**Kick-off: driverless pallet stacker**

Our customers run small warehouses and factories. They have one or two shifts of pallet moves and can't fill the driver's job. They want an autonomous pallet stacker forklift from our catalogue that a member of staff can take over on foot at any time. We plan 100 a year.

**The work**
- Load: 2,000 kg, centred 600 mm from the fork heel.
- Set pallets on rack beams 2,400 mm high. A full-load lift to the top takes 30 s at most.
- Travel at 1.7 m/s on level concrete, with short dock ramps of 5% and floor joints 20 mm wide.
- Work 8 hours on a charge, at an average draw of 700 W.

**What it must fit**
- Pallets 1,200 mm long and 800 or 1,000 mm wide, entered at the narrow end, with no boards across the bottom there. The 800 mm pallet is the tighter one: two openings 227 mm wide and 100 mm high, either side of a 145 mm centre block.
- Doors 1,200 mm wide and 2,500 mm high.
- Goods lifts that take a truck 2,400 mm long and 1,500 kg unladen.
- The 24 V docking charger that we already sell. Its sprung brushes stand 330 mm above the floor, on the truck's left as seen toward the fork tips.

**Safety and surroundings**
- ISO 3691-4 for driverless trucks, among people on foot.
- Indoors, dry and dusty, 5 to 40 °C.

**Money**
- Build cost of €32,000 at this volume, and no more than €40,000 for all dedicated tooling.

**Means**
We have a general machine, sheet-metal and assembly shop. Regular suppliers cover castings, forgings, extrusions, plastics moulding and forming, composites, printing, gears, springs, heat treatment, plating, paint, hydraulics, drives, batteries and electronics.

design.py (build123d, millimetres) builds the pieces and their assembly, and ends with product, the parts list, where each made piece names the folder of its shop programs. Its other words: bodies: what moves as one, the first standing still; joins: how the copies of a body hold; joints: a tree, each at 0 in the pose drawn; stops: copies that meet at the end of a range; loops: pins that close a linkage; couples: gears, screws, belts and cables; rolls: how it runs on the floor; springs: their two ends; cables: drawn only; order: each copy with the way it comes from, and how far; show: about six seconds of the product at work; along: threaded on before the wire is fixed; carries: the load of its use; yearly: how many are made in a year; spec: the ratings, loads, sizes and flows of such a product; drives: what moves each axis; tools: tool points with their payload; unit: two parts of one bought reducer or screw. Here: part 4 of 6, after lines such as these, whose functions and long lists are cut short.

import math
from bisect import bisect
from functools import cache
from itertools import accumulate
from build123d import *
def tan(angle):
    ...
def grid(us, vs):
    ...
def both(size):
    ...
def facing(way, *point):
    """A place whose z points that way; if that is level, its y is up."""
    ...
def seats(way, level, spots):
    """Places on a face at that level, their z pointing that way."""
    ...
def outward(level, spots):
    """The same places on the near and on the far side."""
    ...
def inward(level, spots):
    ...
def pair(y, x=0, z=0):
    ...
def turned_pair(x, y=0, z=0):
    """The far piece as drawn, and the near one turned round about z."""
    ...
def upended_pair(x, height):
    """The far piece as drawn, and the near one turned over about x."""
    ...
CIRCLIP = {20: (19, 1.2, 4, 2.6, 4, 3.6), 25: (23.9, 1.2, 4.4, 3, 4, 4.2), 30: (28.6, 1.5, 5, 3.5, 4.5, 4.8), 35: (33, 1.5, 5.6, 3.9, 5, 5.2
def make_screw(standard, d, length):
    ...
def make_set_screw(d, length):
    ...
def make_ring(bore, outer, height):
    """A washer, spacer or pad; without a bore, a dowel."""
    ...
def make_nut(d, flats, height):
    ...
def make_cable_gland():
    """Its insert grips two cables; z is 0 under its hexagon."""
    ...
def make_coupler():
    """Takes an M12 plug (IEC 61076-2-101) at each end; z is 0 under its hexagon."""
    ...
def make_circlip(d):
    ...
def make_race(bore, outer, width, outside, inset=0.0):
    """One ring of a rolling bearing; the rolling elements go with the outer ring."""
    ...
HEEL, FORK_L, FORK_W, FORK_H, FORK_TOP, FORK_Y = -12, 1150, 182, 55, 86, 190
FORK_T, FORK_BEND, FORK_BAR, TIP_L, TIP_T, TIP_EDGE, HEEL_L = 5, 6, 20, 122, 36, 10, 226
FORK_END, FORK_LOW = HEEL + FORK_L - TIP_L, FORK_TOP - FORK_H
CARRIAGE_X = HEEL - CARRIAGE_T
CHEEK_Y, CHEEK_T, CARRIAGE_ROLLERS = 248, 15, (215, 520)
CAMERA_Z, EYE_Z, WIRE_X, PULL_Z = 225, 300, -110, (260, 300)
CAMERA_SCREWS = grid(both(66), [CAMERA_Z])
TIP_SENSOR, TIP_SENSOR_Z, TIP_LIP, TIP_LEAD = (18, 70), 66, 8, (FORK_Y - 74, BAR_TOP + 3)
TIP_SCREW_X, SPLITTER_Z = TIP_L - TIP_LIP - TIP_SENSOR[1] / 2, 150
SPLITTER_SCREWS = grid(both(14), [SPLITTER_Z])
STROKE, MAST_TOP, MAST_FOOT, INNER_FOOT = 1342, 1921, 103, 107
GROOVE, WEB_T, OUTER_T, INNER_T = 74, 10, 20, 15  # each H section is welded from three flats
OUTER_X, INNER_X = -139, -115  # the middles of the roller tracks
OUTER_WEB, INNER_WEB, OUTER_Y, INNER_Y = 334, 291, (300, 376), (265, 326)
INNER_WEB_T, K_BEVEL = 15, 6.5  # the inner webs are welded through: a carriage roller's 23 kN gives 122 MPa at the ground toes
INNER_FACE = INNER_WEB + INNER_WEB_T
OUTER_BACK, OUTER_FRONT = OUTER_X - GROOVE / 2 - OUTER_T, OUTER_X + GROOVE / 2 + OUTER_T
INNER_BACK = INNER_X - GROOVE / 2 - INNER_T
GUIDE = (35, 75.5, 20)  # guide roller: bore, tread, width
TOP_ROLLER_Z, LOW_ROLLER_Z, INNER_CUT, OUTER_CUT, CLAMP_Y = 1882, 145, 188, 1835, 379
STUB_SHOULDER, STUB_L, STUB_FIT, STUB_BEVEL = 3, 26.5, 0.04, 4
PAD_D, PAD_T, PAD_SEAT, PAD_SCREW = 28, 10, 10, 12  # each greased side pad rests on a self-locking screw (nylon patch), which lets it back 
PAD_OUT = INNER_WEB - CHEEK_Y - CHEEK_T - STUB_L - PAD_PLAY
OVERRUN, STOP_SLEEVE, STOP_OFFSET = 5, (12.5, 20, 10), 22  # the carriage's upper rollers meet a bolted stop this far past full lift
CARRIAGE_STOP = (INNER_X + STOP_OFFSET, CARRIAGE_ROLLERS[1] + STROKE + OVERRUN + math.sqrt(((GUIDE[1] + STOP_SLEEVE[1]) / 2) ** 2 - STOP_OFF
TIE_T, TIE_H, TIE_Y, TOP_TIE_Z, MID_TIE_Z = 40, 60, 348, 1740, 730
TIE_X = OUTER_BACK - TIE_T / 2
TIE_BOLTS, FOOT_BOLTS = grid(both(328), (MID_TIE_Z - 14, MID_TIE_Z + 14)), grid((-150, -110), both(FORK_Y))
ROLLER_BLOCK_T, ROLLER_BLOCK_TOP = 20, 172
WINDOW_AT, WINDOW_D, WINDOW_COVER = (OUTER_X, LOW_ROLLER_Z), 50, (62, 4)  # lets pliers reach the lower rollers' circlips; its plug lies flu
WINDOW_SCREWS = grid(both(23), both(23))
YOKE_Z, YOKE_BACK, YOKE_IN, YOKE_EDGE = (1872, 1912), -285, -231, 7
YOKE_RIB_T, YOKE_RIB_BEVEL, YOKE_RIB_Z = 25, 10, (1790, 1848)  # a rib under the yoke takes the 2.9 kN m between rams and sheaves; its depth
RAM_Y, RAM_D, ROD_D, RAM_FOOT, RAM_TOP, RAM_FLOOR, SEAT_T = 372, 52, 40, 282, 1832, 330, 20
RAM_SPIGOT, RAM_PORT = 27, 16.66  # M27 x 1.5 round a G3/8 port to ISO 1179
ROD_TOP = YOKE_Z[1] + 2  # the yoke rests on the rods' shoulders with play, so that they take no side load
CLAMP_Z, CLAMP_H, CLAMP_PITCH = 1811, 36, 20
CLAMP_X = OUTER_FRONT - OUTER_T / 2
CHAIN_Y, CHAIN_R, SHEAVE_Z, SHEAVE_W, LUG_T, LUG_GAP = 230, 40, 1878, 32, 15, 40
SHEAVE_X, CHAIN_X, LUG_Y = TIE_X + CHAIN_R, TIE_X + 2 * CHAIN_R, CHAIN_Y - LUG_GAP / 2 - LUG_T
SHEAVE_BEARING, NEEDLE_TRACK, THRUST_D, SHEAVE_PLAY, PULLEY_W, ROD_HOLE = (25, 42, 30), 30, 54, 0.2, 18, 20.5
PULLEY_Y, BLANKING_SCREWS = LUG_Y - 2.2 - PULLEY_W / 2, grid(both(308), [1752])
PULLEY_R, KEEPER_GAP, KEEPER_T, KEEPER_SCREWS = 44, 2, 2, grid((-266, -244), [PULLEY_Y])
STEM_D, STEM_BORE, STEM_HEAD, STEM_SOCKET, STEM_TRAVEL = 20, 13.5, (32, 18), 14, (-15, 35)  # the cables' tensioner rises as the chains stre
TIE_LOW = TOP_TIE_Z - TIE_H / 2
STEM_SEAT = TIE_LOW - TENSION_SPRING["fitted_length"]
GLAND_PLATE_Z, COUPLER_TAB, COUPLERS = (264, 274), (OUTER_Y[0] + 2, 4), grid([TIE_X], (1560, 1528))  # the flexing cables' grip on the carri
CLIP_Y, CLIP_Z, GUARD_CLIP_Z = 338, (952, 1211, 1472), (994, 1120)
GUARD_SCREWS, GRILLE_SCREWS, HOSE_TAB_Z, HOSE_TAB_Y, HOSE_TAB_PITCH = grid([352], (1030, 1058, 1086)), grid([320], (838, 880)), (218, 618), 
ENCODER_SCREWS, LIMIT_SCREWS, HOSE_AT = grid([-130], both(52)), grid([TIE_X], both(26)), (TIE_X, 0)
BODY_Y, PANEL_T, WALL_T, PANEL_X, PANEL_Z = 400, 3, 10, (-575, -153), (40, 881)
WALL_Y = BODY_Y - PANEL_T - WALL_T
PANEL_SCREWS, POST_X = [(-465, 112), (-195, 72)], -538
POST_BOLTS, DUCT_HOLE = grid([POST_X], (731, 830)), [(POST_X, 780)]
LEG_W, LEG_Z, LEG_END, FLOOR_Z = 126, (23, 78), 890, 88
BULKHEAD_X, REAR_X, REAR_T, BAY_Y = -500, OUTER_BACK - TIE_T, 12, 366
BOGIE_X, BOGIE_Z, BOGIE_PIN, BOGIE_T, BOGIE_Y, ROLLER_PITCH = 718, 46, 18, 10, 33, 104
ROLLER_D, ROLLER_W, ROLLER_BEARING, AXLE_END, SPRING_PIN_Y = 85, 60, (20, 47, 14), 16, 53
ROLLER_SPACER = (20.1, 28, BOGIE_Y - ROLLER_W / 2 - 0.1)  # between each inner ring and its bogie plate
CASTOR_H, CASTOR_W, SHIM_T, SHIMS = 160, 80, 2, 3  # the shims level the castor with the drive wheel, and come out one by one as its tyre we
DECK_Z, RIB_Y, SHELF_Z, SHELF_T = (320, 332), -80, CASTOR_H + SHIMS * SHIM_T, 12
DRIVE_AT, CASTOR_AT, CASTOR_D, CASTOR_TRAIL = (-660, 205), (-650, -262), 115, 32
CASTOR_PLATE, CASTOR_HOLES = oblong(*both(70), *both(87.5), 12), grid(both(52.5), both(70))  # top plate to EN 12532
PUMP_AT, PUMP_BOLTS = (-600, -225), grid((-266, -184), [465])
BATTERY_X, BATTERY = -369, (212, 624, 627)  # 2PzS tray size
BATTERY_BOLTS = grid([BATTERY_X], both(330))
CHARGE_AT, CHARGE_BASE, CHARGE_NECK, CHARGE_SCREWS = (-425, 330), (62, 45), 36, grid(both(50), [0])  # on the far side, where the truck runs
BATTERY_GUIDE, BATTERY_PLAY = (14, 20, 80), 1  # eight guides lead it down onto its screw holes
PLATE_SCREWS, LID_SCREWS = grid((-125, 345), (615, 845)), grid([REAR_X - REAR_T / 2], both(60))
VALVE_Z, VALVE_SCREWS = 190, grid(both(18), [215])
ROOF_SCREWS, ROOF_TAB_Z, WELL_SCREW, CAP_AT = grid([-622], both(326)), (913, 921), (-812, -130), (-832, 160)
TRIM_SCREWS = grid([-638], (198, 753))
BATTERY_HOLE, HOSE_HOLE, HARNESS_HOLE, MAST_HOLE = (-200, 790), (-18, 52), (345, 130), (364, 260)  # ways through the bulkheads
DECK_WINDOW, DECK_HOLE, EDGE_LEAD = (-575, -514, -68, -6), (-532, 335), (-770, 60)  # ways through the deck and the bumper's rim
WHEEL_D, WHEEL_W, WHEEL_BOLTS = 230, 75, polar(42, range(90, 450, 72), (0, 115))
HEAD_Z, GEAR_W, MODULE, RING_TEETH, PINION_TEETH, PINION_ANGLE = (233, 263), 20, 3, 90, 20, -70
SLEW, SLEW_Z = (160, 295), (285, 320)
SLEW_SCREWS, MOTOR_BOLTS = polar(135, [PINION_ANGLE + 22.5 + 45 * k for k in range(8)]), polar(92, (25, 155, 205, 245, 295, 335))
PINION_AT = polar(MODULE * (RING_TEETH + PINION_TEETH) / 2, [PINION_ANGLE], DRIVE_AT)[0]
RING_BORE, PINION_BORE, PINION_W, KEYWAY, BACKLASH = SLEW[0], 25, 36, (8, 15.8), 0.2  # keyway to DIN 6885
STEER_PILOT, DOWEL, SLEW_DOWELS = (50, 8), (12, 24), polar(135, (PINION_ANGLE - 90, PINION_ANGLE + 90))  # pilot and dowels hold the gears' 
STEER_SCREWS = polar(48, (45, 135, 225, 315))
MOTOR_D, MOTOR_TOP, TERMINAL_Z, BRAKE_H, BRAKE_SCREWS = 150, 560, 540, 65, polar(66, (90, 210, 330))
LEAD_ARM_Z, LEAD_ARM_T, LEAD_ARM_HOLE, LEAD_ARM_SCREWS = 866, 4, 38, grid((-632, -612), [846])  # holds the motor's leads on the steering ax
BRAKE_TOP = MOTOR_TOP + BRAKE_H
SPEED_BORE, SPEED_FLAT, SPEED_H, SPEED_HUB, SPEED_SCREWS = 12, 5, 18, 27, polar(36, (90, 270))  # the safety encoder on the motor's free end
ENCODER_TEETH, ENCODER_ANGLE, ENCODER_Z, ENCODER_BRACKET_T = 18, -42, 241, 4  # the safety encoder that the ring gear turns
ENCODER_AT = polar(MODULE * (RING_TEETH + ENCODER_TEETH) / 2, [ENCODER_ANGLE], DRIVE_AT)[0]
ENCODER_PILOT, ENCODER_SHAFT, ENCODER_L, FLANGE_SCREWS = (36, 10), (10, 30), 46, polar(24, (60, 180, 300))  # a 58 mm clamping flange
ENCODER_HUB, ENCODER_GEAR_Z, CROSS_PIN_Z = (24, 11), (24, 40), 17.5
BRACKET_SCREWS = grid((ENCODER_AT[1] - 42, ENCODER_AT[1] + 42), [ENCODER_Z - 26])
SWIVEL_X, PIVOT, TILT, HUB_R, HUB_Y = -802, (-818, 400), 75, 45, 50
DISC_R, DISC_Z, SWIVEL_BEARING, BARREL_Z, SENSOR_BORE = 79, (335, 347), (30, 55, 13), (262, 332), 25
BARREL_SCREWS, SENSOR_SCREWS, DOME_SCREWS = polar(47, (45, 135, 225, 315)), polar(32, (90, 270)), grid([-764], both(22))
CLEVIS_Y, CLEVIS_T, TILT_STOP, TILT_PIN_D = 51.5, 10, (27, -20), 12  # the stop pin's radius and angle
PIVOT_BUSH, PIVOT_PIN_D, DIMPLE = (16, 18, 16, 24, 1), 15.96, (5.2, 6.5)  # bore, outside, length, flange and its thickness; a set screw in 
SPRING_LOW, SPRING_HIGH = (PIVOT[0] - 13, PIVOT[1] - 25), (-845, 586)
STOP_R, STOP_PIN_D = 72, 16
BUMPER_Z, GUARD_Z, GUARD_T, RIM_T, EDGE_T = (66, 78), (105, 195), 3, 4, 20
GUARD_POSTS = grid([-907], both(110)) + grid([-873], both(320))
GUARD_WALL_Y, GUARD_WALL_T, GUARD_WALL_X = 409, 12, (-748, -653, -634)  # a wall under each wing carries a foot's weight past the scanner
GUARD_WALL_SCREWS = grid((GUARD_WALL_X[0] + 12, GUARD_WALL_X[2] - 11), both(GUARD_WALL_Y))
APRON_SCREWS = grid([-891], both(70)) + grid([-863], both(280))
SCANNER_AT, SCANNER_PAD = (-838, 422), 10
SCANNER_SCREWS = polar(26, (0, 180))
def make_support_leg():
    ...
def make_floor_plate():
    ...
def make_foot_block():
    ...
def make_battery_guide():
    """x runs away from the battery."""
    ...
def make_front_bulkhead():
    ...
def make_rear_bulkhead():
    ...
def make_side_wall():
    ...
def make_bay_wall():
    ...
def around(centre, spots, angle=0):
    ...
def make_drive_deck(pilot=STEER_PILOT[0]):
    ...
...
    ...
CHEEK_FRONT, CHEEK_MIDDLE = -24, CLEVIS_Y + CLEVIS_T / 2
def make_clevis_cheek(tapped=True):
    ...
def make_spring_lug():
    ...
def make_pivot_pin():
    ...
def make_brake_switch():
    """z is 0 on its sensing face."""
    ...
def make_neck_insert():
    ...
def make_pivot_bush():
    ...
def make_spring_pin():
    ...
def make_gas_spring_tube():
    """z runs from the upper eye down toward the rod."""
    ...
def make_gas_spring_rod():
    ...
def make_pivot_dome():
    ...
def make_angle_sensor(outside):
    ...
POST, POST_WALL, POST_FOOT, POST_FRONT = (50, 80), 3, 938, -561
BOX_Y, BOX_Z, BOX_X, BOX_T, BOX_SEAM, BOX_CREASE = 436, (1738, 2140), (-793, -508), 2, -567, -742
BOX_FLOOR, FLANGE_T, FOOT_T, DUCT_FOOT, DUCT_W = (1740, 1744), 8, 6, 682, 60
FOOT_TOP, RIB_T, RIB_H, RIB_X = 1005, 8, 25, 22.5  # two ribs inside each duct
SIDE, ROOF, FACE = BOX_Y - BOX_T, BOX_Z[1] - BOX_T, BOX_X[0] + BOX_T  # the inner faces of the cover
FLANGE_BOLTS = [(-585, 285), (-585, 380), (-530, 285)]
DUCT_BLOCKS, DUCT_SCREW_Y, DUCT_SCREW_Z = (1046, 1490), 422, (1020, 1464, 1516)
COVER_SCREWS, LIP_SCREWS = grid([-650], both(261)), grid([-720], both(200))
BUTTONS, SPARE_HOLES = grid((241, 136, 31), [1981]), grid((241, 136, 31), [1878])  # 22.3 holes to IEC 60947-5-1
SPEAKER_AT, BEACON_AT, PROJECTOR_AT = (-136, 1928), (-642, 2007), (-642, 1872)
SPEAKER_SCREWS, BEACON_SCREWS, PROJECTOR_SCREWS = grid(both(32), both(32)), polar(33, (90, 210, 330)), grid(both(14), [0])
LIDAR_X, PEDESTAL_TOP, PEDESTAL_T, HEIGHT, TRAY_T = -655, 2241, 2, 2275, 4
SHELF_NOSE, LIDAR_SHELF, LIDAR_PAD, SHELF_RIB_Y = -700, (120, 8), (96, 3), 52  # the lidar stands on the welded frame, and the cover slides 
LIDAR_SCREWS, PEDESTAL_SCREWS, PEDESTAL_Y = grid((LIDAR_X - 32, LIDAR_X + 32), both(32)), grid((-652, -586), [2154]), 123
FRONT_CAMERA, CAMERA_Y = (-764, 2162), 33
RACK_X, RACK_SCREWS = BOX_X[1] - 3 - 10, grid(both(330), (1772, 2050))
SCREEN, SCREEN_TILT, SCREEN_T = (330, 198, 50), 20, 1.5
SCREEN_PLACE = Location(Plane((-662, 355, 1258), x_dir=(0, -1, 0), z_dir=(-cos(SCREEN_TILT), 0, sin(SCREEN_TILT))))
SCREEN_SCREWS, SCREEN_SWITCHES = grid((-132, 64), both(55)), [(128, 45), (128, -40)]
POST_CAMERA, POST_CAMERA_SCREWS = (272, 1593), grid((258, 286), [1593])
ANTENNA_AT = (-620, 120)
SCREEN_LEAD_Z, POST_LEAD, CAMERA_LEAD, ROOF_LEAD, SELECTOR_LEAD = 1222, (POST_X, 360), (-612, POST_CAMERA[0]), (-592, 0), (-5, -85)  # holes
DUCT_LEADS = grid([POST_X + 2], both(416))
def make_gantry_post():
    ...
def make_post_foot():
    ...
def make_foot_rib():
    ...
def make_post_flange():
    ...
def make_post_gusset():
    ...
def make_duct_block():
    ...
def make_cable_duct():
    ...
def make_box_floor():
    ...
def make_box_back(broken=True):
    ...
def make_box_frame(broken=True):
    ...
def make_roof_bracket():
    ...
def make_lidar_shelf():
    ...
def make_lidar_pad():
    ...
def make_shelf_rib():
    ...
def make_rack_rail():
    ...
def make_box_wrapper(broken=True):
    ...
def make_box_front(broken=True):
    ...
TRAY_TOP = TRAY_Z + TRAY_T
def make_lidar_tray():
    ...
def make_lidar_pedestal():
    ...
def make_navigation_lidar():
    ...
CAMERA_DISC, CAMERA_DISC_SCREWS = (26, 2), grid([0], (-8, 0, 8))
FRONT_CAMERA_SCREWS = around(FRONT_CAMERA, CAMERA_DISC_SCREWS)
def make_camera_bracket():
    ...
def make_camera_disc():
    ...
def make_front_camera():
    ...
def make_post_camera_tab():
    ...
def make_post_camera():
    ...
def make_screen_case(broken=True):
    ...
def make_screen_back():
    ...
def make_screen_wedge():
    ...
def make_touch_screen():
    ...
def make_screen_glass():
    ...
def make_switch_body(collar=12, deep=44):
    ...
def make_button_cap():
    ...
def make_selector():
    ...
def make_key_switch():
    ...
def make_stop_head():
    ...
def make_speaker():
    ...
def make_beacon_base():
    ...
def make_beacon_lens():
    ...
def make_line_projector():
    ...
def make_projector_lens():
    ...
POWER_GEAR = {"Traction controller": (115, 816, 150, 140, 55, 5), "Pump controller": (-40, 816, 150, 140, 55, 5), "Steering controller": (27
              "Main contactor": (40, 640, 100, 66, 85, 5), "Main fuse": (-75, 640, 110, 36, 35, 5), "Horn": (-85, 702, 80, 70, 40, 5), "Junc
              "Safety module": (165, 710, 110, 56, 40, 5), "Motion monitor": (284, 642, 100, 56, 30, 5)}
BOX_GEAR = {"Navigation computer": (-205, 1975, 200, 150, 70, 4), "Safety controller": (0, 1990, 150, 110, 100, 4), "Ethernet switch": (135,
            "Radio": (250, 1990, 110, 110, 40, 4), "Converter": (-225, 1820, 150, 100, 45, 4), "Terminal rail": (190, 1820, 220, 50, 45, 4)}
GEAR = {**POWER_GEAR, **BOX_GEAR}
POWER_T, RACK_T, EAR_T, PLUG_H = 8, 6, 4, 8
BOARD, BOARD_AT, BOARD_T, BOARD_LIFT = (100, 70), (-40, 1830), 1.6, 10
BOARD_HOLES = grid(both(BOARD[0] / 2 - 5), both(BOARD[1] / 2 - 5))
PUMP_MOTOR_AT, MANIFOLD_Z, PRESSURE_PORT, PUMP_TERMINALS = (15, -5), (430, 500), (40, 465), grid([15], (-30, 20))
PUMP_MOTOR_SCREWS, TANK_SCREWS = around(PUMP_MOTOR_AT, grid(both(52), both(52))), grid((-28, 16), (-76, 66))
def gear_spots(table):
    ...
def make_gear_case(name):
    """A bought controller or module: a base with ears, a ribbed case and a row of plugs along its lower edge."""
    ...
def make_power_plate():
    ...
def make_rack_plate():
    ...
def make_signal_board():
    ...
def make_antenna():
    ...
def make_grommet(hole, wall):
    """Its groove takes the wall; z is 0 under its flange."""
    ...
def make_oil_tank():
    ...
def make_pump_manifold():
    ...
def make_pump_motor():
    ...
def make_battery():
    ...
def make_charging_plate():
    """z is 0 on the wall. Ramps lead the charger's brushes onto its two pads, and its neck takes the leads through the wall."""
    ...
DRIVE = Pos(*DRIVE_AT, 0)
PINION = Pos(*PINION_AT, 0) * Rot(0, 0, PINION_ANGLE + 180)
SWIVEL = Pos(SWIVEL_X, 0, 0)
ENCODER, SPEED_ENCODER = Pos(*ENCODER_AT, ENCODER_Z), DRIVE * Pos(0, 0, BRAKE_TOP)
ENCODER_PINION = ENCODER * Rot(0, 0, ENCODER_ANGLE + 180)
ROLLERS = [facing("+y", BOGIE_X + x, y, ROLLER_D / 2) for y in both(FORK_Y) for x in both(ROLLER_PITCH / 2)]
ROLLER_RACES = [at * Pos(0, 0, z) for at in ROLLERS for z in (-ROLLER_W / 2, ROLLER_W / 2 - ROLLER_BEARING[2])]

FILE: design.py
STUBS = inward(OUTER_WEB, [(INNER_X, TOP_ROLLER_Z)]) + outward(CHEEK_Y + CHEEK_T, grid([INNER_X], CARRIAGE_ROLLERS))
ROLLER_PINS, WINDOWS = (outward(y, [WINDOW_AT]) for y in (INNER_FACE, OUTER_WEB + WEB_T))
GUIDES = [at * Pos(0, 0, STUB_SHOULDER) for at in STUBS] + ROLLER_PINS
PADS = [at * Pos(0, 0, STUB_L + PAD_OUT - PAD_T) for at in STUBS + ROLLER_PINS]
TIP_SCREWS = seats("-z", TIP_SENSOR_Z - TIP_SENSOR[0] / 2 - 6, grid([FORK_END + TIP_SCREW_X], both(FORK_Y)))
BATTERY_GUIDES = [Pos(BATTERY_X, 0, FLOOR_Z) * Rot(0, 0, a) * Pos(half + BATTERY_PLAY, v, 0) for a, half, apart in ((0, BATTERY[0] / 2, 260), (90, BATTERY[1] / 2, 65), (180, BATTERY[0] / 2, 260), (270, BATTERY[1] / 2, 65)) for v in both(apart)]
SHEAVES, SHEAVE_PINS = (outward(y, [(SHEAVE_X, SHEAVE_Z)]) for y in (CHAIN_Y, LUG_Y))
NEEDLE_RINGS = [at * Pos(0, 0, -SHEAVE_BEARING[2] / 2) for at in SHEAVES]
ANCHORS = pair(CHAIN_Y, TIE_X, TIE_LOW) + pair(CHAIN_Y, CHAIN_X, PULL_Z[0])
STEM = Pos(TIE_X, PULLEY_Y, STEM_SEAT)
GLANDS = [STEM * facing("-z", 0, 0, -STEM_HEAD[1]), Pos(CHAIN_X, PULLEY_Y, GLAND_PLATE_Z[1])]
COUPLER_PLACES = seats("-y", COUPLER_TAB[0], COUPLERS)
CHARGE_PLACE = facing("+y", CHARGE_AT[0], WALL_Y + WALL_T, CHARGE_AT[1])
CLIP_SPOTS = grid(both(CLIP_Y), CLIP_Z) + grid([-CLIP_Y], GUARD_CLIP_Z)
SWIVEL_RACES = [SWIVEL * Pos(0, 0, z) for z in (BARREL_Z[0], BARREL_Z[1] - SWIVEL_BEARING[2])]
SET_SCREW = SWIVEL * facing("+x", SENSOR_BORE / 2 - 0.01 + 6, 0, SET_SCREW_Z)
SWITCH_FACES = outward(HUB_Y + 0.8, BRAKE_WINDOWS[:1])
PIVOT_SCREWS = seats("-x", PIVOT[0] - DIMPLE[1] + (DIMPLE[0] / 2 - 2) / tan(59) - 12, grid(both(CHEEK_MIDDLE), PIVOT[1:]))
SPRING_LEAN = math.degrees(math.atan2(SPRING_HIGH[0] - SPRING_LOW[0], SPRING_HIGH[1] - SPRING_LOW[1]))
SCANNERS = pair(SCANNER_AT[1], SCANNER_AT[0], SCANNER_TOP)
BUTTON_PLACES = seats("-x", BOX_X[0], BUTTONS)
DASH_PLACES, SCREEN_KNOBS = seats("-x", POCKET_X, DASH_SWITCHES), [SCREEN_PLACE * Pos(*s, 0) for s in SCREEN_SWITCHES]
STOP_SEAT = STOP_PLACE * Pos(0, 0, 1)
NUT_H = 5
SWITCH_NUTS = ([at * Pos(0, 0, -BOX_T - NUT_H) for at in BUTTON_PLACES] + [at * Pos(0, 0, -HOOD_WALL - NUT_H) for at in (*DASH_PLACES, STOP_PLACE)] + [at * Pos(0, 0, -SCREEN_T - NUT_H) for at in SCREEN_KNOBS])
WELL_SEAT, CAP_SEAT = well_z(WELL_SCREW[0]), well_z(CAP_AT[0]) + 1
POWER_X, GEAR_X = BULKHEAD_X - POWER_T, RACK_X - RACK_T
GEAR_PLACES = {name: facing("-x", POWER_X if name in POWER_GEAR else GEAR_X, y, z) for name, (y, z, *_) in GEAR.items()}

# hole, wall, places
GROMMETS = {
    "Battery grommet": (60, WALL_T, seats("+x", BULKHEAD_X + WALL_T, [BATTERY_HOLE])),
    "Bulkhead grommet": (28, WALL_T, seats("-x", BULKHEAD_X, [HOSE_HOLE, HARNESS_HOLE])),
    "Mast grommet": (30, REAR_T, seats("-x", REAR_X - REAR_T, [MAST_HOLE])),
    "Deck grommet": (34, DECK_Z[1] - DECK_Z[0], seats("+z", DECK_Z[1], [DECK_HOLE])),
    "Bay grommet": (30, WALL_T, inward(BAY_Y, DUCT_HOLE)),
    "Duct grommet": (30, WALL_T + PANEL_T + FOOT_T, outward(BODY_Y + FOOT_T, DUCT_HOLE)),
    "Screen grommet": (20, POST_WALL, [facing("-x", POST_FRONT, POST_LEAD[1], SCREEN_LEAD_Z)]),
    "Post grommet": (30, BOX_FLOOR[1] - BOX_FLOOR[0] + FLANGE_T, seats("+z", BOX_FLOOR[1], [POST_LEAD])),
    "Box grommet": (24, BOX_FLOOR[1] - BOX_FLOOR[0], seats("+z", BOX_FLOOR[1], DUCT_LEADS)),
    "Selector grommet": (16, 3, [SCREEN_PLACE * facing("-z", *SELECTOR_LEAD, -SCREEN[2] - 3)]),
    "Camera grommet": (14, BOX_FLOOR[1] - BOX_FLOOR[0], seats("+z", BOX_FLOOR[1], [CAMERA_LEAD])),
    "Roof grommet": (20, TRAY_T + LIDAR_PAD[1] + LIDAR_SHELF[1], seats("+z", TRAY_TOP, [ROOF_LEAD])),
    "Motor grommet": (LEAD_ARM_HOLE, LEAD_ARM_T, seats("+z", LEAD_ARM_Z + LEAD_ARM_T, [DRIVE_AT])),
}

# Screws and nuts go in with medium thread lock; those that pass or enter plastics have a nylon patch instead.
# name: standard, thread, length, places
SCREWS = {
    "Castor screw": ("ISO4762", 10, 25, seats("-z", CASTOR_H - 8, around(CASTOR_AT, CASTOR_HOLES))),
    "Slewing screw": ("ISO4762", 10, 35, seats("-z", SLEW_Z[0] + 11, around(DRIVE_AT, SLEW_SCREWS))),
    "Motor screw": ("ISO4762", 10, 90, seats("+z", SLEW_Z[1] + 12, around(DRIVE_AT, MOTOR_BOLTS))),
    "Wheel screw": ("ISO4762", 10, 25, seats("-y", DRIVE_AT[1] + 14, around((DRIVE_AT[0], 0), WHEEL_BOLTS))),
    "Brake screw": ("ISO4762", 6, 80, seats("+z", BRAKE_TOP, around(DRIVE_AT, BRAKE_SCREWS))),
    "Speed encoder screw": ("ISO4762", 4, 12, seats("+z", BRAKE_TOP + 2, around(DRIVE_AT, SPEED_SCREWS))),
    "Steering encoder screw": ("ISO7380", 4, 12, seats("+z", ENCODER_Z + ENCODER_BRACKET_T, around(ENCODER_AT, FLANGE_SCREWS))),
    "Encoder bracket screw": ("ISO4762", 6, 12, seats("-x", BULKHEAD_X - ENCODER_BRACKET_T, BRACKET_SCREWS)),
    "Steering motor screw": ("ISO4762", 6, 20, seats("+z", DECK_Z[1] + 10, around(PINION_AT, STEER_SCREWS, PINION_ANGLE))),
    "Housing screw": ("ISO4762", 8, 20, seats("-z", DECK_Z[0] - 12, around((SWIVEL_X, 0), BARREL_SCREWS))),
    "Sensor screw": ("ISO4762", 4, 35, seats("-z", SENSOR_Z, around((SWIVEL_X, 0), SENSOR_SCREWS))),
    "Dome screw": ("ISO4762", 5, 20, seats("+z", DISC_Z[1] + 8, DOME_SCREWS)),
    "Neck screw": ("ISO10642", 5, 20, [facing("+x", NECK_BACK - 0.5, 0, NECK_SCREW_Z), *[facing("+x", *screw) for screw in GRIP_SCREWS]]),
    "Head screw": ("ISO4762", 4, 16, seats("-z", CONSOLE_TOP - 8, BELLY_SCREWS + THROTTLE_SCREWS)),
    "Mast foot screw": ("ISO4762", 16, 50, seats("+z", MAST_FOOT, FOOT_BOLTS)),
    "Tie screw": ("ISO4762", 12, 30, seats("-x", REAR_X - REAR_T, TIE_BOLTS)),
    "Clamp screw": ("ISO4762", 6, 16, outward(CLAMP_Y + 3, grid([CLAMP_X], (CLAMP_Z - CLAMP_PITCH / 2, CLAMP_Z + CLAMP_PITCH / 2)))),
    "Clip screw": ("ISO7380", 5, 12, seats("-x", OUTER_BACK - 2, CLIP_SPOTS) + seats("-x", OUTER_BACK - 3, [(-y, z) for y, z in GUARD_SCREWS] + GRILLE_SCREWS)
                   + seats("+x", OUTER_FRONT - OUTER_T, grid(both(HOSE_TAB_Y + HOSE_TAB_PITCH), HOSE_TAB_Z))),
    "Hose tab screw": ("ISO4762", 5, 25, seats("+x", OUTER_FRONT, grid(both(HOSE_TAB_Y), HOSE_TAB_Z))),
    "Window screw": ("ISO7380", 6, 12, outward(OUTER_WEB + WEB_T + WINDOW_COVER[1], around(WINDOW_AT, WINDOW_SCREWS))),
    "Keeper screw": ("ISO7380", 5, 10, seats("+z", YOKE_Z[1] + KEEPER_T, KEEPER_SCREWS)),
    "Mast sensor screw": ("ISO4762", 5, 16, seats("+z", MAST_FOOT + 5, ENCODER_SCREWS) + seats("-z", TIE_LOW - 6, LIMIT_SCREWS)),
    "Pallet camera screw": ("ISO4762", 5, 16, seats("-x", CARRIAGE_X - 4, CAMERA_SCREWS)),
    "Splitter screw": ("ISO4762", 5, 35, seats("-x", CARRIAGE_X - 22, SPLITTER_SCREWS)),
    "Carriage stop screw": ("ISO4762", 12, 20, inward(INNER_WEB - STOP_SLEEVE[2], [CARRIAGE_STOP])),
    "Lead arm screw": ("ISO4762", 6, 12, seats("-y", BAY_Y - LEAD_ARM_T, LEAD_ARM_SCREWS)),
    "Valve screw": ("ISO4762", 6, 35, seats("+x", REAR_X + 26, VALVE_SCREWS)),
    "Pump screw": ("ISO4762", 10, 25, seats("+x", BULKHEAD_X + WALL_T, PUMP_BOLTS)),
    "Battery screw": ("ISO4762", 10, 20, seats("+z", FLOOR_Z + 10, BATTERY_BOLTS)),
    "Charging screw": ("ISO4762", 8, 16, seats("+y", WALL_Y + WALL_T + 8, around(CHARGE_AT, CHARGE_SCREWS))),
    "Power plate screw": ("ISO4762", 6, 16, seats("-x", POWER_X, PLATE_SCREWS)),
    "Controller screw": ("ISO7380", 5, 10, seats("-x", POWER_X - EAR_T, gear_spots(POWER_GEAR))),
    "Panel screw": ("ISO7380", 6, 12, outward(BODY_Y, PANEL_SCREWS)),
    "Trim screw": ("ISO7380", 6, 12, outward(TRIM_Y + TRIM_T + 1.6, TRIM_SCREWS)),
    "Hood screw": ("ISO7380", 6, 20, seats("+z", ROOF_SEAT + WASHER_H, ROOF_SCREWS) + seats("+z", WELL_SEAT + WASHER_H, [WELL_SCREW])),
    "Lid screw": ("ISO7380", 5, 16, seats("+z", TROUGH_Z, LID_SCREWS)),
    "Apron screw": ("ISO4762", 8, 25, seats("-z", BUMPER_Z[0], APRON_SCREWS)),
    "Guard post screw": ("ISO4762", 8, 25, seats("-z", BUMPER_Z[0], GUARD_POSTS)),
    "Guard wall screw": ("ISO4762", 6, 25, seats("-z", BUMPER_Z[0], GUARD_WALL_SCREWS)),
    "Rod screw": ("ISO7380", 10, 20, seats("+z", ROD_TOP + 2.5, grid([OUTER_X], both(RAM_Y)))),
    "Blanking screw": ("ISO4762", 6, 12, seats("-x", REAR_X, BLANKING_SCREWS)),
    "Power unit screw": ("ISO4762", 6, 20, seats("+z", MANIFOLD_Z[1] + 8, around(PUMP_AT, PUMP_MOTOR_SCREWS)) + seats("+z", MANIFOLD_Z[0] + 8, around(PUMP_AT, TANK_SCREWS))),
    "Scanner screw": ("ISO4762", 4, 20, [at * s for at in SCANNERS for s in seats("-z", -12, SCANNER_SCREWS)]),
    "Post screw": ("ISO4762", 10, 20, outward(BODY_Y + FOOT_T, POST_BOLTS)),
    "Duct screw": ("ISO7380", 5, 12, seats("-x", POST_X - DUCT_W / 2, grid(both(DUCT_SCREW_Y), DUCT_SCREW_Z))),
    "Box screw": ("ISO4762", 8, 12, seats("+z", BOX_FLOOR[1], [(x, side * y) for side in both(1) for x, y in FLANGE_BOLTS])),
    "Rack screw": ("ISO7380", 6, 12, seats("-x", GEAR_X, RACK_SCREWS)),
    "Module screw": ("ISO7380", 4, 10, seats("-x", GEAR_X - EAR_T, gear_spots(BOX_GEAR))),
    "Board screw": ("ISO4762", 3, 16, seats("-x", GEAR_X - BOARD_LIFT - BOARD_T, around(BOARD_AT, BOARD_HOLES))),
    "Roof screw": ("ISO7380", 4, 6, seats("+z", BOX_Z[1], COVER_SCREWS)),
    "Lip screw": ("ISO7380", 4, 6, seats("-z", BOX_Z[0], LIP_SCREWS)),
    "Lidar screw": ("ISO4762", 5, 25, seats("-z", ROOF - LIDAR_SHELF[1], LIDAR_SCREWS)),
    "Pedestal screw": ("ISO7380", 4, 8, outward(PEDESTAL_Y, PEDESTAL_SCREWS)),
    "Front camera screw": ("ISO4762", 3, 10, outward(CAMERA_Y + 2 + CAMERA_DISC[1], FRONT_CAMERA_SCREWS)),
    "Post camera screw": ("ISO4762", 4, 12, seats("+x", POST_FRONT, POST_CAMERA_SCREWS)),
    "Screen screw": ("ISO4762", 4, 12, [SCREEN_PLACE * at for at in seats("-z", -SCREEN[2] - 3, SCREEN_SCREWS)]),
    "Speaker screw": ("ISO7380", 4, 10, seats("+x", FACE, around(SPEAKER_AT, SPEAKER_SCREWS))),
    "Signal screw": ("ISO7380", 4, 8, inward(SIDE, around(BEACON_AT, BEACON_SCREWS) + around(PROJECTOR_AT, PROJECTOR_SCREWS))),
}

def placed(piece, places):
    return [at * piece for at in places]


def screws(name):
    return placed(make_screw(*SCREWS[name][:3]), SCREWS[name][3])


def grommets(name):
    return placed(make_grommet(*GROMMETS[name][:2]), GROMMETS[name][2])


if __name__ == "__main__":
    assembly = Compound(children=[
        Pos() * make_floor_plate(),  # Floor plate-1
        *placed(make_support_leg(), pair(FORK_Y)),  # Support leg
        *placed(make_foot_block(), turned_pair(OUTER_X - 3, FORK_Y + LEG_W / 2, LEG_Z[1])),  # Foot block
        Pos(BULKHEAD_X, 0, 0) * make_front_bulkhead(),  # Front bulkhead-1
        Pos(REAR_X, 0, 0) * make_rear_bulkhead(),  # Rear bulkhead-1
        *placed(make_battery_guide(), BATTERY_GUIDES),  # Battery guide
        *placed(make_side_wall(), pair(WALL_Y + WALL_T / 2)),  # Side wall
        *placed(make_bay_wall(), pair(BAY_Y + WALL_T / 2)),  # Bay wall
        Pos(0, RIB_Y, 0) * make_deck_rib(),  # Deck rib-1
        Pos(0, 0, SHELF_Z) * make_castor_shelf(),  # Castor shelf-1
        Pos() * make_drive_deck(),  # Drive deck-1
        *placed(make_roof_tab(), turned_pair(*ROOF_SCREWS[1])),  # Roof tab
        Pos() * make_bumper_plate(),  # Bumper plate-1
        Pos() * make_bumper_rim(),  # Bumper rim-1
        Pos() * make_safety_edge(),  # Safety edge-1
        *placed(make_load_roller(), ROLLERS),  # Load roller
        *placed(make_roller_axle(), ROLLERS),  # Roller axle
        *placed(make_race(*ROLLER_BEARING, False), ROLLER_RACES),  # Roller bearing inner ring
        *placed(make_race(*ROLLER_BEARING, True), ROLLER_RACES),  # Roller bearing outer ring
        *placed(make_ring(*ROLLER_SPACER), [at * Pos(0, 0, z) for at in ROLLERS for z in (-ROLLER_W / 2 - ROLLER_SPACER[2], ROLLER_W / 2)]),  # Roller spacer
        *placed(make_bogie_plate(), [Pos(BOGIE_X, y + v, BOGIE_Z) for y in both(FORK_Y) for v in both(BOGIE_Y + BOGIE_T / 2)]),  # Bogie plate
        *placed(make_bogie_pin(), [facing("+y", BOGIE_X, y, BOGIE_Z) for y in both(FORK_Y)]),  # Bogie pin
        *placed(make_ring(0, 5, 50), [Pos(BOGIE_X, y + SPRING_PIN_Y, LEG_Z[0]) for y in both(FORK_Y)] + pair(LUG_Y + LUG_T / 2, SHEAVE_X, YOKE_Z[1] - 54)),  # Spring pin
        Pos(*CASTOR_AT, 0) * make_castor_plate(),  # Castor plate-1
        *placed(make_castor_shim(), [Pos(*CASTOR_AT, CASTOR_H + k * SHIM_T) for k in range(SHIMS)]),  # Castor shim
        Pos(*CASTOR_AT, 0) * make_castor_fork(),  # Castor fork-1
        facing("+y", CASTOR_AT[0] + CASTOR_TRAIL, CASTOR_AT[1], CASTOR_D / 2) * make_castor_wheel(),  # Castor wheel-1
        DRIVE * make_slewing_ring(True),  # Slewing bearing outer ring-1
        DRIVE * make_slewing_ring(False),  # Slewing bearing inner ring-1
        *placed(make_ring(0, *DOWEL), seats("+z", DECK_Z[1] - DOWEL[1], around(DRIVE_AT, SLEW_DOWELS))),  # Slewing dowel
        DRIVE * Pos(0, 0, HEAD_Z[1]) * make_ring_gear(),  # Ring gear-1
        DRIVE * make_gearbox_housing(),  # Gearbox housing-1
        DRIVE * make_gearbox_input(),  # Gearbox input pinion-1
        DRIVE * make_gearbox_layshaft(),  # Gearbox layshaft-1
        DRIVE * make_gearbox_output(),  # Gearbox output shaft-1
        DRIVE * make_wheel_hub(),  # Drive wheel hub-1
        DRIVE * make_wheel_tyre(),  # Drive wheel tyre-1
        DRIVE * make_traction_stator(),  # Traction motor stator-1
        DRIVE * make_traction_rotor(),  # Traction motor rotor-1
        DRIVE * Pos(0, 0, MOTOR_TOP) * make_brake_body(),  # Brake body-1
        DRIVE * Pos(0, 0, MOTOR_TOP) * make_brake_disc(),  # Brake disc-1
        SPEED_ENCODER * make_speed_encoder(True),  # Speed encoder-1
        SPEED_ENCODER * make_speed_encoder(False),  # Speed encoder rotor-1
        SPEED_ENCODER * facing("+x", SPEED_FLAT + 6, 0, SPEED_SET_Z) * make_set_screw(4, 6),  # Encoder set screw-1
        Pos() * make_encoder_bracket(),  # Encoder bracket-1
        ENCODER * make_steering_encoder(True),  # Steering encoder-1
        ENCODER_PINION * make_steering_encoder(False),  # Steering encoder shaft-1
        ENCODER_PINION * make_encoder_pinion(),  # Encoder pinion-1
        ENCODER_PINION * facing("+y", 0, -ENCODER_HUB[0] / 2, CROSS_PIN_Z) * make_ring(0, 3, ENCODER_HUB[0]),  # Cross pin-1
        Pos() * make_lead_arm(),  # Lead arm-1
        Pos(*PINION_AT, 0) * Rot(0, 0, PINION_ANGLE) * make_steering_motor(),  # Steering motor-1
        PINION * make_steering_rotor(),  # Steering motor rotor-1
        PINION * make_steering_shaft(),  # Steering motor shaft-1
        PINION * Pos(0, 0, PINION_Z) * make_parallel_key(),  # Pinion key-1
        PINION * Pos(0, 0, PINION_Z) * make_steering_pinion(),  # Steering pinion-1
        PINION * Pos(0, 0, PINION_Z - 1.2) * make_circlip(PINION_BORE),  # Circlip 25-1
        *placed(make_circlip(20), [SHEAVE_PINS[1] * Pos(0, 0, -PULLEY_W - 3.6), STEM * Pos(0, 0, STEM_CLIP)]),  # Circlip 20
        Pos() * make_mast_foot(),  # Mast foot-1
        Pos(OUTER_BACK + OUTER_T / 2, 0, 0) * Rot(0, 0, 180) * make_outer_back_flange(-1),  # Near back flange-1
        Pos(OUTER_BACK + OUTER_T / 2, 0, 0) * make_outer_back_flange(1),  # Far back flange-1
        Pos(OUTER_FRONT - OUTER_T / 2, 0, 0) * Rot(0, 0, 180) * make_outer_front_flange(-1),  # Near front flange-1
        Pos(OUTER_FRONT - OUTER_T / 2, 0, 0) * make_outer_front_flange(1),  # Far front flange-1
        *placed(make_outer_web(), pair(OUTER_WEB + WEB_T / 2)),  # Outer web
        *placed(make_window_cover(), WINDOWS),  # Window cover
        *placed(make_window_plug(), WINDOWS),  # Window plug
        Pos(TIE_X, 0, TOP_TIE_Z) * make_top_tie(),  # Top tie-1
        Pos(TIE_X, 0, MID_TIE_Z) * make_middle_tie(),  # Middle tie-1
        *placed(make_cylinder_seat(), turned_pair(OUTER_X, RAM_Y, RAM_FOOT)),  # Cylinder seat
        *placed(make_inner_flange(INNER_CUT, 1), upended_pair(INNER_BACK + INNER_T / 2, INNER_CUT + MAST_TOP)),  # Inner back flange
        *placed(make_inner_flange(INNER_FOOT, -1), upended_pair(INNER_X + GROOVE / 2 + INNER_T / 2, INNER_FOOT + MAST_TOP)),  # Inner front flange
        *placed(make_inner_web(), pair(INNER_WEB + INNER_WEB_T / 2)),  # Inner web
        *placed(make_roller_block(), pair(INNER_WEB - ROLLER_BLOCK_T / 2)),  # Roller block
        Pos(INNER_BACK, 0, INNER_CUT + 12) * make_inner_tie(),  # Inner tie-1
        Pos() * make_head_yoke(),  # Head yoke-1
        facing("+x", YOKE_IN - YOKE_RIB_T, 0, 0) * make_yoke_rib(),  # Yoke rib-1
        *placed(make_sheave_lug(False), pair(LUG_Y + LUG_T / 2)),  # Inner sheave lug
        *placed(make_sheave_lug(True), pair(LUG_Y + LUG_GAP + 1.5 * LUG_T)),  # Outer sheave lug
        *placed(make_roller_stub(WEB_T), STUBS[:2]),  # Top roller stub
        *placed(make_roller_stub(CHEEK_T), STUBS[2:]),  # Roller stub
        *placed(make_roller_pin(), ROLLER_PINS),  # Roller pin
        *placed(make_race(*GUIDE, False), GUIDES),  # Guide roller inner ring
        *placed(make_race(*GUIDE, True, 0.5), GUIDES),  # Guide roller
        *placed(make_side_pad(), PADS),  # Side pad
        *placed(make_set_screw(PAD_SCREW, 20), [at * Pos(0, 0, -20) * Rot(180, 0, 0) for at in PADS]),  # Pad screw
        *placed(make_circlip(GUIDE[0]), [at * Pos(0, 0, GUIDE[2]) for at in GUIDES]),  # Circlip 35
        *placed(make_ring(*STOP_SLEEVE), inward(INNER_WEB, [CARRIAGE_STOP])),  # Carriage stop
        *placed(make_cylinder_barrel(), pair(RAM_Y, OUTER_X)),  # Lift cylinder barrel
        *placed(make_cylinder_rod(), pair(RAM_Y, OUTER_X)),  # Lift cylinder rod
        *placed(make_ring(10.5, 30, 2.5), pair(RAM_Y, OUTER_X, ROD_TOP)),  # Rod washer
        *placed(make_nut(RAM_SPIGOT, 41, 13.5), pair(RAM_Y, OUTER_X, RAM_FOOT - SEAT_T - 13.5)),  # Cylinder nut
        *placed(make_cylinder_clamp(), [Pos(OUTER_X, -RAM_Y, CLAMP_Z) * Rot(180, 0, 0), Pos(OUTER_X, RAM_Y, CLAMP_Z)]),  # Cylinder clamp
        *placed(make_chain_sheave(), SHEAVES),  # Chain sheave
        *placed(make_ring(SHEAVE_BEARING[0], NEEDLE_TRACK, SHEAVE_BEARING[2]), NEEDLE_RINGS),  # Sheave bearing inner ring
        *placed(make_ring(NEEDLE_TRACK + 0.04, *SHEAVE_BEARING[1:]), NEEDLE_RINGS),  # Sheave bearing outer ring
        *placed(make_sheave_spacer(), [at * Rot(a, 0, 0) for at in SHEAVES for a in (180, 0)]),  # Sheave spacer
        SHEAVE_PINS[0] * make_sheave_pin(False),  # Near sheave pin-1
        SHEAVE_PINS[1] * make_sheave_pin(True),  # Far sheave pin-1
        facing("+y", SHEAVE_X, PULLEY_Y, SHEAVE_Z) * make_cable_pulley(),  # Cable pulley-1
        Pos(0, PULLEY_Y, 0) * make_cable_keeper(),  # Cable keeper-1
        STEM * make_tensioner_stem(),  # Tensioner stem-1
        STEM * make_tensioner_spring(),  # Tensioner spring-1
        *placed(make_cable_gland(), GLANDS),  # Cable gland
        Pos() * make_coupler_tab(),  # Coupler tab-1
        COUPLER_PLACES[0] * make_coupler(),  # Sensor coupler-1
        COUPLER_PLACES[1] * make_coupler(),  # Camera coupler-1
        *placed(make_nut(16, 19, 4), seats("+y", sum(COUPLER_TAB), COUPLERS)),  # Coupler nut
        *placed(make_chain_anchor(), ANCHORS),  # Chain anchor
        *placed(make_nut(16, 24, 14.8), [at * Pos(0, 0, -14.8) for at in ANCHORS] + [at * Pos(0, 0, PULL_Z[1] - PULL_Z[0]) for at in ANCHORS[2:]] + [at * Pos(0, 0, -29.6) for at in ANCHORS[:2]]),  # Anchor nut
        *placed(make_mast_clip(), [at * Pos(-3, 0, 0) for at in seats("-x", OUTER_BACK, CLIP_SPOTS)]),  # Mast clip
        Pos(OUTER_BACK, 0, 0) * make_mast_guard(),  # Mast guard-1
        Pos(OUTER_BACK, 0, 0) * make_mast_grille(),  # Mast grille-1
        *placed(make_hose_tab(), [turned_pair(OUTER_FRONT - OUTER_T - 3, HOSE_TAB_Y, z)[side] for side in (0, 1) for z in HOSE_TAB_Z]),  # Hose tab
        Pos(0, 0, MAST_FOOT) * make_height_encoder(),  # Height encoder-1
        Pos(TIE_X, 0, TIE_LOW) * make_limit_switch(),  # Lift limit switch-1
        Pos(REAR_X, 0, 0) * make_flow_valve(),  # Flow valve-1
        Pos() * make_carriage_plate(),  # Carriage plate-1
        *placed(make_carriage_cheek(), pair(CHEEK_Y + CHEEK_T / 2)),  # Carriage cheek
        *placed(make_anchor_block(), pair(CHAIN_Y, CHAIN_X)),  # Anchor block
        Pos(0, 0, EYE_Z) * make_wire_eye(),  # Wire eye-1
        Pos(0, PULLEY_Y, 0) * make_gland_plate(),  # Gland plate-1
        *placed(make_fork_shell(), pair(FORK_Y)),  # Fork shell
        *placed(make_fork_bar(), [Pos(0, y + v, 0) for y in both(FORK_Y) for v in both(FORK_W / 2 - FORK_T - FORK_BAR / 2)]),  # Fork bar
        *placed(make_fork_tip(), pair(FORK_Y, FORK_END, FORK_TOP)),  # Fork tip
        *placed(make_tip_sensor(), seats("+x", FORK_END + TIP_L - TIP_LIP, grid(both(FORK_Y), [TIP_SENSOR_Z]))),  # Fork tip sensor
        *placed(make_set_screw(5, 6), TIP_SCREWS),  # Tip set screw
        Pos(CARRIAGE_X, 0, 0) * make_splitter(),  # Sensor splitter-1
        *placed(make_heel_piece(-1), pair(FORK_Y)),  # Near heel piece
        *placed(make_heel_piece(1), pair(FORK_Y)),  # Far heel piece
        Pos(CARRIAGE_X, 0, 0) * make_pallet_camera(),  # Pallet camera-1
        Pos(*PUMP_AT, 0) * make_oil_tank(),  # Oil tank-1
        Pos(*PUMP_AT, 0) * make_pump_manifold(),  # Pump manifold-1
        Pos(*PUMP_AT, 0) * make_pump_motor(),  # Pump motor-1
        Pos(BATTERY_X, 0, FLOOR_Z) * make_battery(),  # Battery-1
        *placed(make_ring(10.5, 20, 2), seats("+z", FLOOR_Z + 8, BATTERY_BOLTS)),  # Battery washer
        CHARGE_PLACE * make_charging_plate(),  # Charging contacts-1
        Pos(BULKHEAD_X, 0, 0) * make_power_plate(),  # Power plate-1
        GEAR_PLACES["Traction controller"] * make_gear_case("Traction controller"),  # Traction controller-1
        GEAR_PLACES["Pump controller"] * make_gear_case("Pump controller"),  # Pump controller-1
        GEAR_PLACES["Steering controller"] * make_gear_case("Steering controller"),  # Steering controller-1
        GEAR_PLACES["Main contactor"] * make_gear_case("Main contactor"),  # Main contactor-1
        GEAR_PLACES["Main fuse"] * make_gear_case("Main fuse"),  # Main fuse-1
        GEAR_PLACES["Junction box"] * make_gear_case("Junction box"),  # Junction box-1
        GEAR_PLACES["Safety module"] * make_gear_case("Safety module"),  # Safety module-1
        GEAR_PLACES["Motion monitor"] * make_gear_case("Motion monitor"),  # Motion monitor-1
        GEAR_PLACES["Horn"] * make_gear_case("Horn"),  # Horn-1
        GEAR_PLACES["Navigation computer"] * make_gear_case("Navigation computer"),  # Navigation computer-1
        GEAR_PLACES["Safety controller"] * make_gear_case("Safety controller"),  # Safety controller-1
        GEAR_PLACES["Ethernet switch"] * make_gear_case("Ethernet switch"),  # Ethernet switch-1
        GEAR_PLACES["Radio"] * make_gear_case("Radio"),  # Radio-1
        GEAR_PLACES["Converter"] * make_gear_case("Converter"),  # Converter-1
        GEAR_PLACES["Terminal rail"] * make_gear_case("Terminal rail"),  # Terminal rail-1
        SWIVEL * make_swivel_housing(),  # Swivel housing-1
        *placed(make_race(*SWIVEL_BEARING, False), SWIVEL_RACES),  # Swivel bearing inner ring
        *placed(make_race(*SWIVEL_BEARING, True), SWIVEL_RACES),  # Swivel bearing outer ring
        SWIVEL * make_swivel_shaft(),  # Swivel shaft-1
        SWIVEL * make_turntable(),  # Turntable-1
        SWIVEL * Pos(0, 0, BARREL_Z[0] - CIRCLIP[30][1]) * make_circlip(30),  # Circlip 30-1
        Pos(SWIVEL_X + STOP_R, 0, DECK_Z[0] - 4) * make_ring(0, STOP_PIN_D, 26),  # Swivel stop pin-1
        SWIVEL * make_angle_sensor(True),  # Tiller angle sensor-1
        SWIVEL * make_angle_sensor(False),  # Tiller angle sensor rotor-1
        SET_SCREW * make_set_screw(4, 6),  # Sensor set screw-1
        *placed(make_clevis_cheek(), pair(CHEEK_MIDDLE, *PIVOT)),  # Clevis cheek
        Pos(PIVOT[0], 4.5, PIVOT[1]) * make_spring_lug(),  # Spring lug-1
        facing("+y", PIVOT[0], 0, PIVOT[1]) * make_pivot_pin(),  # Pivot pin-1
        *placed(make_set_screw(5, 12), PIVOT_SCREWS),  # Pivot set screw
        *placed(make_pivot_bush(), outward(HUB_Y, [PIVOT])),  # Pivot bush
        facing("+y", TILT_PIN[0], -60, TILT_PIN[1]) * make_ring(0, TILT_PIN_D + 0.02, 120),  # Tilt stop pin-1
        *placed(make_brake_switch(), SWITCH_FACES),  # Tiller brake switch
        *placed(make_nut(8, 13, 4), outward(CLEVIS_Y + CLEVIS_T, BRAKE_WINDOWS[:1])),  # Brake switch nut
        Pos(SPRING_HIGH[0], 0, SPRING_HIGH[1]) * Rot(0, SPRING_LEAN + 180, 0) * make_gas_spring_tube(),  # Gas spring tube-1
        Pos(SPRING_LOW[0], 0, SPRING_LOW[1]) * Rot(0, SPRING_LEAN, 0) * make_gas_spring_rod(),  # Gas spring rod-1
        facing("-y", SPRING_LOW[0], -4.5, SPRING_LOW[1]) * make_spring_pin(),  # Lower spring pin-1
        facing("+y", SPRING_HIGH[0], -35, SPRING_HIGH[1]) * make_ring(0, 8.02, 70),  # Upper spring pin-1
        Pos() * make_tiller_arm(),  # Tiller arm-1
        SWIVEL * make_pivot_dome(),  # Pivot dome-1
        Pos() * make_tiller_yoke(),  # Tiller yoke-1
        Pos() * make_tiller_console(),  # Tiller console-1
        Pos() * make_tiller_loop(-1),  # Near tiller loop-1
        Pos() * make_tiller_loop(1),  # Far tiller loop-1
        *placed(make_neck_insert(), seats("+x", NECK[1][0], [screw[1:] for screw in GRIP_SCREWS])),  # Neck insert
        Pos() * make_belly_switch(),  # Belly switch-1
        Pos() * make_belly_button(),  # Belly button-1
        Pos() * make_throttle_case(),  # Throttle case-1
        Pos() * make_horn_key(),  # Lift and horn keys-1
        Pos(THROTTLE[0], 0, THROTTLE[1]) * make_throttle_shaft(),  # Throttle shaft-1
        *placed(make_butterfly(), [facing("-y", THROTTLE[0], -38, THROTTLE[1]), facing("+y", THROTTLE[0], 38, THROTTLE[1]) * Rot(0, 0, 180)]),  # Butterfly
        HOOD_PLACE * make_hood(),  # Hood-1
        Pos(DASH_X - DASH_TAPE, 0, 0) * make_dash_panel(),  # Dash panel-1
        *placed(make_ring(6.4, 18, PAD_H), seats("+z", ROOF_TAB_Z[1], ROOF_SCREWS) + seats("+z", DECK_Z[1], [WELL_SCREW, CAP_AT])),  # Hood pad
        *placed(make_ring(6.4, 18, WASHER_H), seats("+z", ROOF_SEAT, ROOF_SCREWS) + seats("+z", WELL_SEAT, [WELL_SCREW]) + [Pos(*CAP_AT, CAP_SEAT)]),  # Hood washer
        Pos(*CAP_AT, CAP_SEAT + WASHER_H) * make_hood_knob(),  # Hood knob-1
        STOP_PLACE * make_ring(22.3, 64, 1),  # Stop disc-1
        STOP_SEAT * make_switch_body(16),  # Emergency stop body-1
        STOP_SEAT * make_stop_head(),  # Emergency stop button-1
        DASH_PLACES[0] * make_selector(),  # Ignition switch-1
        DASH_PLACES[1] * make_switch_body(8),  # Power button-1
        Pos() * make_apron(),  # Apron-1
        Pos(0, -TRIM_Y, 0) * Rot(90, 0, 0) * make_corner_trim(-1),  # Near corner trim-1
        Pos(0, TRIM_Y, 0) * Rot(-90, 0, 0) * make_corner_trim(1),  # Far corner trim-1
        Pos() * make_side_panel(-1),  # Near side panel-1
        Pos() * make_side_panel(1),  # Far side panel-1
        Pos() * make_side_cap(-1),  # Near side cap-1
        Pos() * make_side_cap(1),  # Far side cap-1
        Pos() * make_battery_lid(),  # Battery lid-1
        *placed(make_guard_post(), seats("+z", BUMPER_Z[1], GUARD_POSTS)),  # Guard post
        *placed(make_guard_wall(), pair(GUARD_WALL_Y)),  # Guard wall
        Pos() * make_guard_top(),  # Guard top-1

        Pos() * make_guard_band(),  # Guard band-1
        *placed(make_scanner_pad(), [at * Pos(0, 0, SCANNER_PAD) for at in SCANNERS]),  # Scanner pad
        *placed(make_safety_scanner(), SCANNERS),  # Safety scanner
        *placed(make_gantry_post(), turned_pair(POST_FRONT + POST[0] / 2, BODY_Y - POST[1] / 2)),  # Gantry post
        *placed(make_post_foot(), pair(BODY_Y + FOOT_T / 2)),  # Post foot
        *placed(make_foot_rib(), [turned_pair(POST_X + x, BODY_Y + FOOT_T)[side] for side in (0, 1) for x in both(RIB_X)]),  # Foot rib
        *placed(make_post_flange(), [Pos(0, 0, BOX_FLOOR[0] - FLANGE_T / 2) * Rot(a, 0, 0) for a in (180, 0)]),  # Post flange
        *placed(make_post_gusset(), turned_pair(POST_FRONT + 9, BODY_Y - POST[1], BOX_FLOOR[0] - FLANGE_T)),  # Post gusset
        *placed(make_duct_block(), [turned_pair(POST_X - DUCT_W / 2 + BOX_T + 10, BODY_Y, z)[side] for side in (0, 1) for z in DUCT_BLOCKS]),  # Duct block
        *placed(make_cable_duct(), turned_pair(POST_X)),  # Cable duct
        Pos(POST_FRONT, 0, 0) * make_post_camera_tab(),  # Post camera tab-1
        Pos(POST_FRONT - 4, 0, 0) * make_post_camera(),  # Post camera-1
        *placed(make_screen_wedge(), [Pos(0, y, 0) for y in (332, 388)]),  # Screen wedge
        SCREEN_PLACE * make_screen_back(),  # Screen back-1
        SCREEN_PLACE * make_screen_case(),  # Screen case-1
        SCREEN_PLACE * make_touch_screen(),  # Touch screen-1
        SCREEN_PLACE * make_screen_glass(),  # Screen glass-1
        SCREEN_KNOBS[0] * make_selector(),  # Mode selector-1
        SCREEN_KNOBS[1] * make_key_switch(),  # Key switch-1
        Pos() * make_box_floor(),  # Box floor-1
        Pos() * make_box_back(),  # Box back-1
        Pos() * make_box_frame(),  # Box frame-1
        *placed(make_roof_bracket(), pair(COVER_SCREWS[1][1])),  # Roof bracket
        Pos() * make_lidar_shelf(),  # Lidar shelf-1
        Pos() * make_lidar_pad(),  # Lidar pad-1
        *placed(make_shelf_rib(), pair(SHELF_RIB_Y)),  # Shelf rib
        *placed(make_rack_rail(), pair(RACK_SCREWS[-1][0], RACK_X)),  # Rack rail
        Pos(RACK_X, 0, 0) * make_rack_plate(),  # Rack plate-1
        *placed(make_ring(6.4, 12, 1.6), outward(TRIM_Y + TRIM_T, TRIM_SCREWS)),  # Trim washer
        Pos(*ANTENNA_AT, BOX_FLOOR[0]) * make_antenna(),  # Antenna-1
        Pos(*ANTENNA_AT, BOX_FLOOR[1]) * make_nut(10, 16, 5),  # Antenna nut-1
        *grommets("Battery grommet"),  # Battery grommet
        *grommets("Bulkhead grommet"),  # Bulkhead grommet
        *grommets("Mast grommet"),  # Mast grommet
        *grommets("Deck grommet"),  # Deck grommet
        *grommets("Bay grommet"),  # Bay grommet
        *grommets("Duct grommet"),  # Duct grommet
        *grommets("Screen grommet"),  # Screen grommet
        *grommets("Post grommet"),  # Post grommet
        *grommets("Box grommet"),  # Box grommet
        *grommets("Selector grommet"),  # Selector grommet
        *grommets("Camera grommet"),  # Camera grommet
        *grommets("Roof grommet"),  # Roof grommet
        *grommets("Motor grommet"),  # Motor grommet
        *placed(make_ring(3.2, 6, BOARD_LIFT), seats("-x", GEAR_X, around(BOARD_AT, BOARD_HOLES))),  # Board spacer
        facing("-x", GEAR_X - BOARD_LIFT, *BOARD_AT) * make_signal_board(),  # Signal board-1
        Pos() * make_box_wrapper(),  # Box wrapper-1
        Pos() * make_box_front(),  # Box front-1
        *placed(make_switch_body(), BUTTON_PLACES),  # Push button
        BUTTON_PLACES[0] * make_button_cap(),  # Reset button cap-1
        BUTTON_PLACES[1] * make_button_cap(),  # Start button cap-1
        BUTTON_PLACES[2] * make_button_cap(),  # Pause button cap-1
        *placed(make_nut(22, 27, NUT_H), SWITCH_NUTS),  # Switch nut
        facing("-x", BOX_X[0], *SPEAKER_AT) * make_speaker(),  # Speaker-1
        *placed(make_beacon_base(), outward(BOX_Y, [BEACON_AT])),  # Beacon base
        *placed(make_beacon_lens(), outward(BOX_Y, [BEACON_AT])),  # Beacon lens
        *placed(make_line_projector(), outward(BOX_Y, [PROJECTOR_AT])),  # Line projector
        *placed(make_projector_lens(), outward(BOX_Y, [PROJECTOR_AT])),  # Projector lens
        Pos() * make_lidar_tray(),  # Lidar tray-1
        Pos() * make_camera_bracket(),  # Camera bracket-1
        Pos() * make_navigation_lidar(),  # Navigation lidar-1
        Pos() * make_lidar_pedestal(),  # Lidar pedestal-1
        Pos() * make_front_camera(),  # Front camera-1
        *placed(make_camera_disc(), outward(CAMERA_Y + 2, [FRONT_CAMERA])),  # Camera disc
        *screws("Castor screw"),  # Castor screw
        *screws("Slewing screw"),  # Slewing screw
        *screws("Motor screw"),  # Motor screw
        *screws("Wheel screw"),  # Wheel screw
        *screws("Brake screw"),  # Brake screw
        *screws("Speed encoder screw"),  # Speed encoder screw
        *screws("Steering encoder screw"),  # Steering encoder screw
        *screws("Encoder bracket screw"),  # Encoder bracket screw
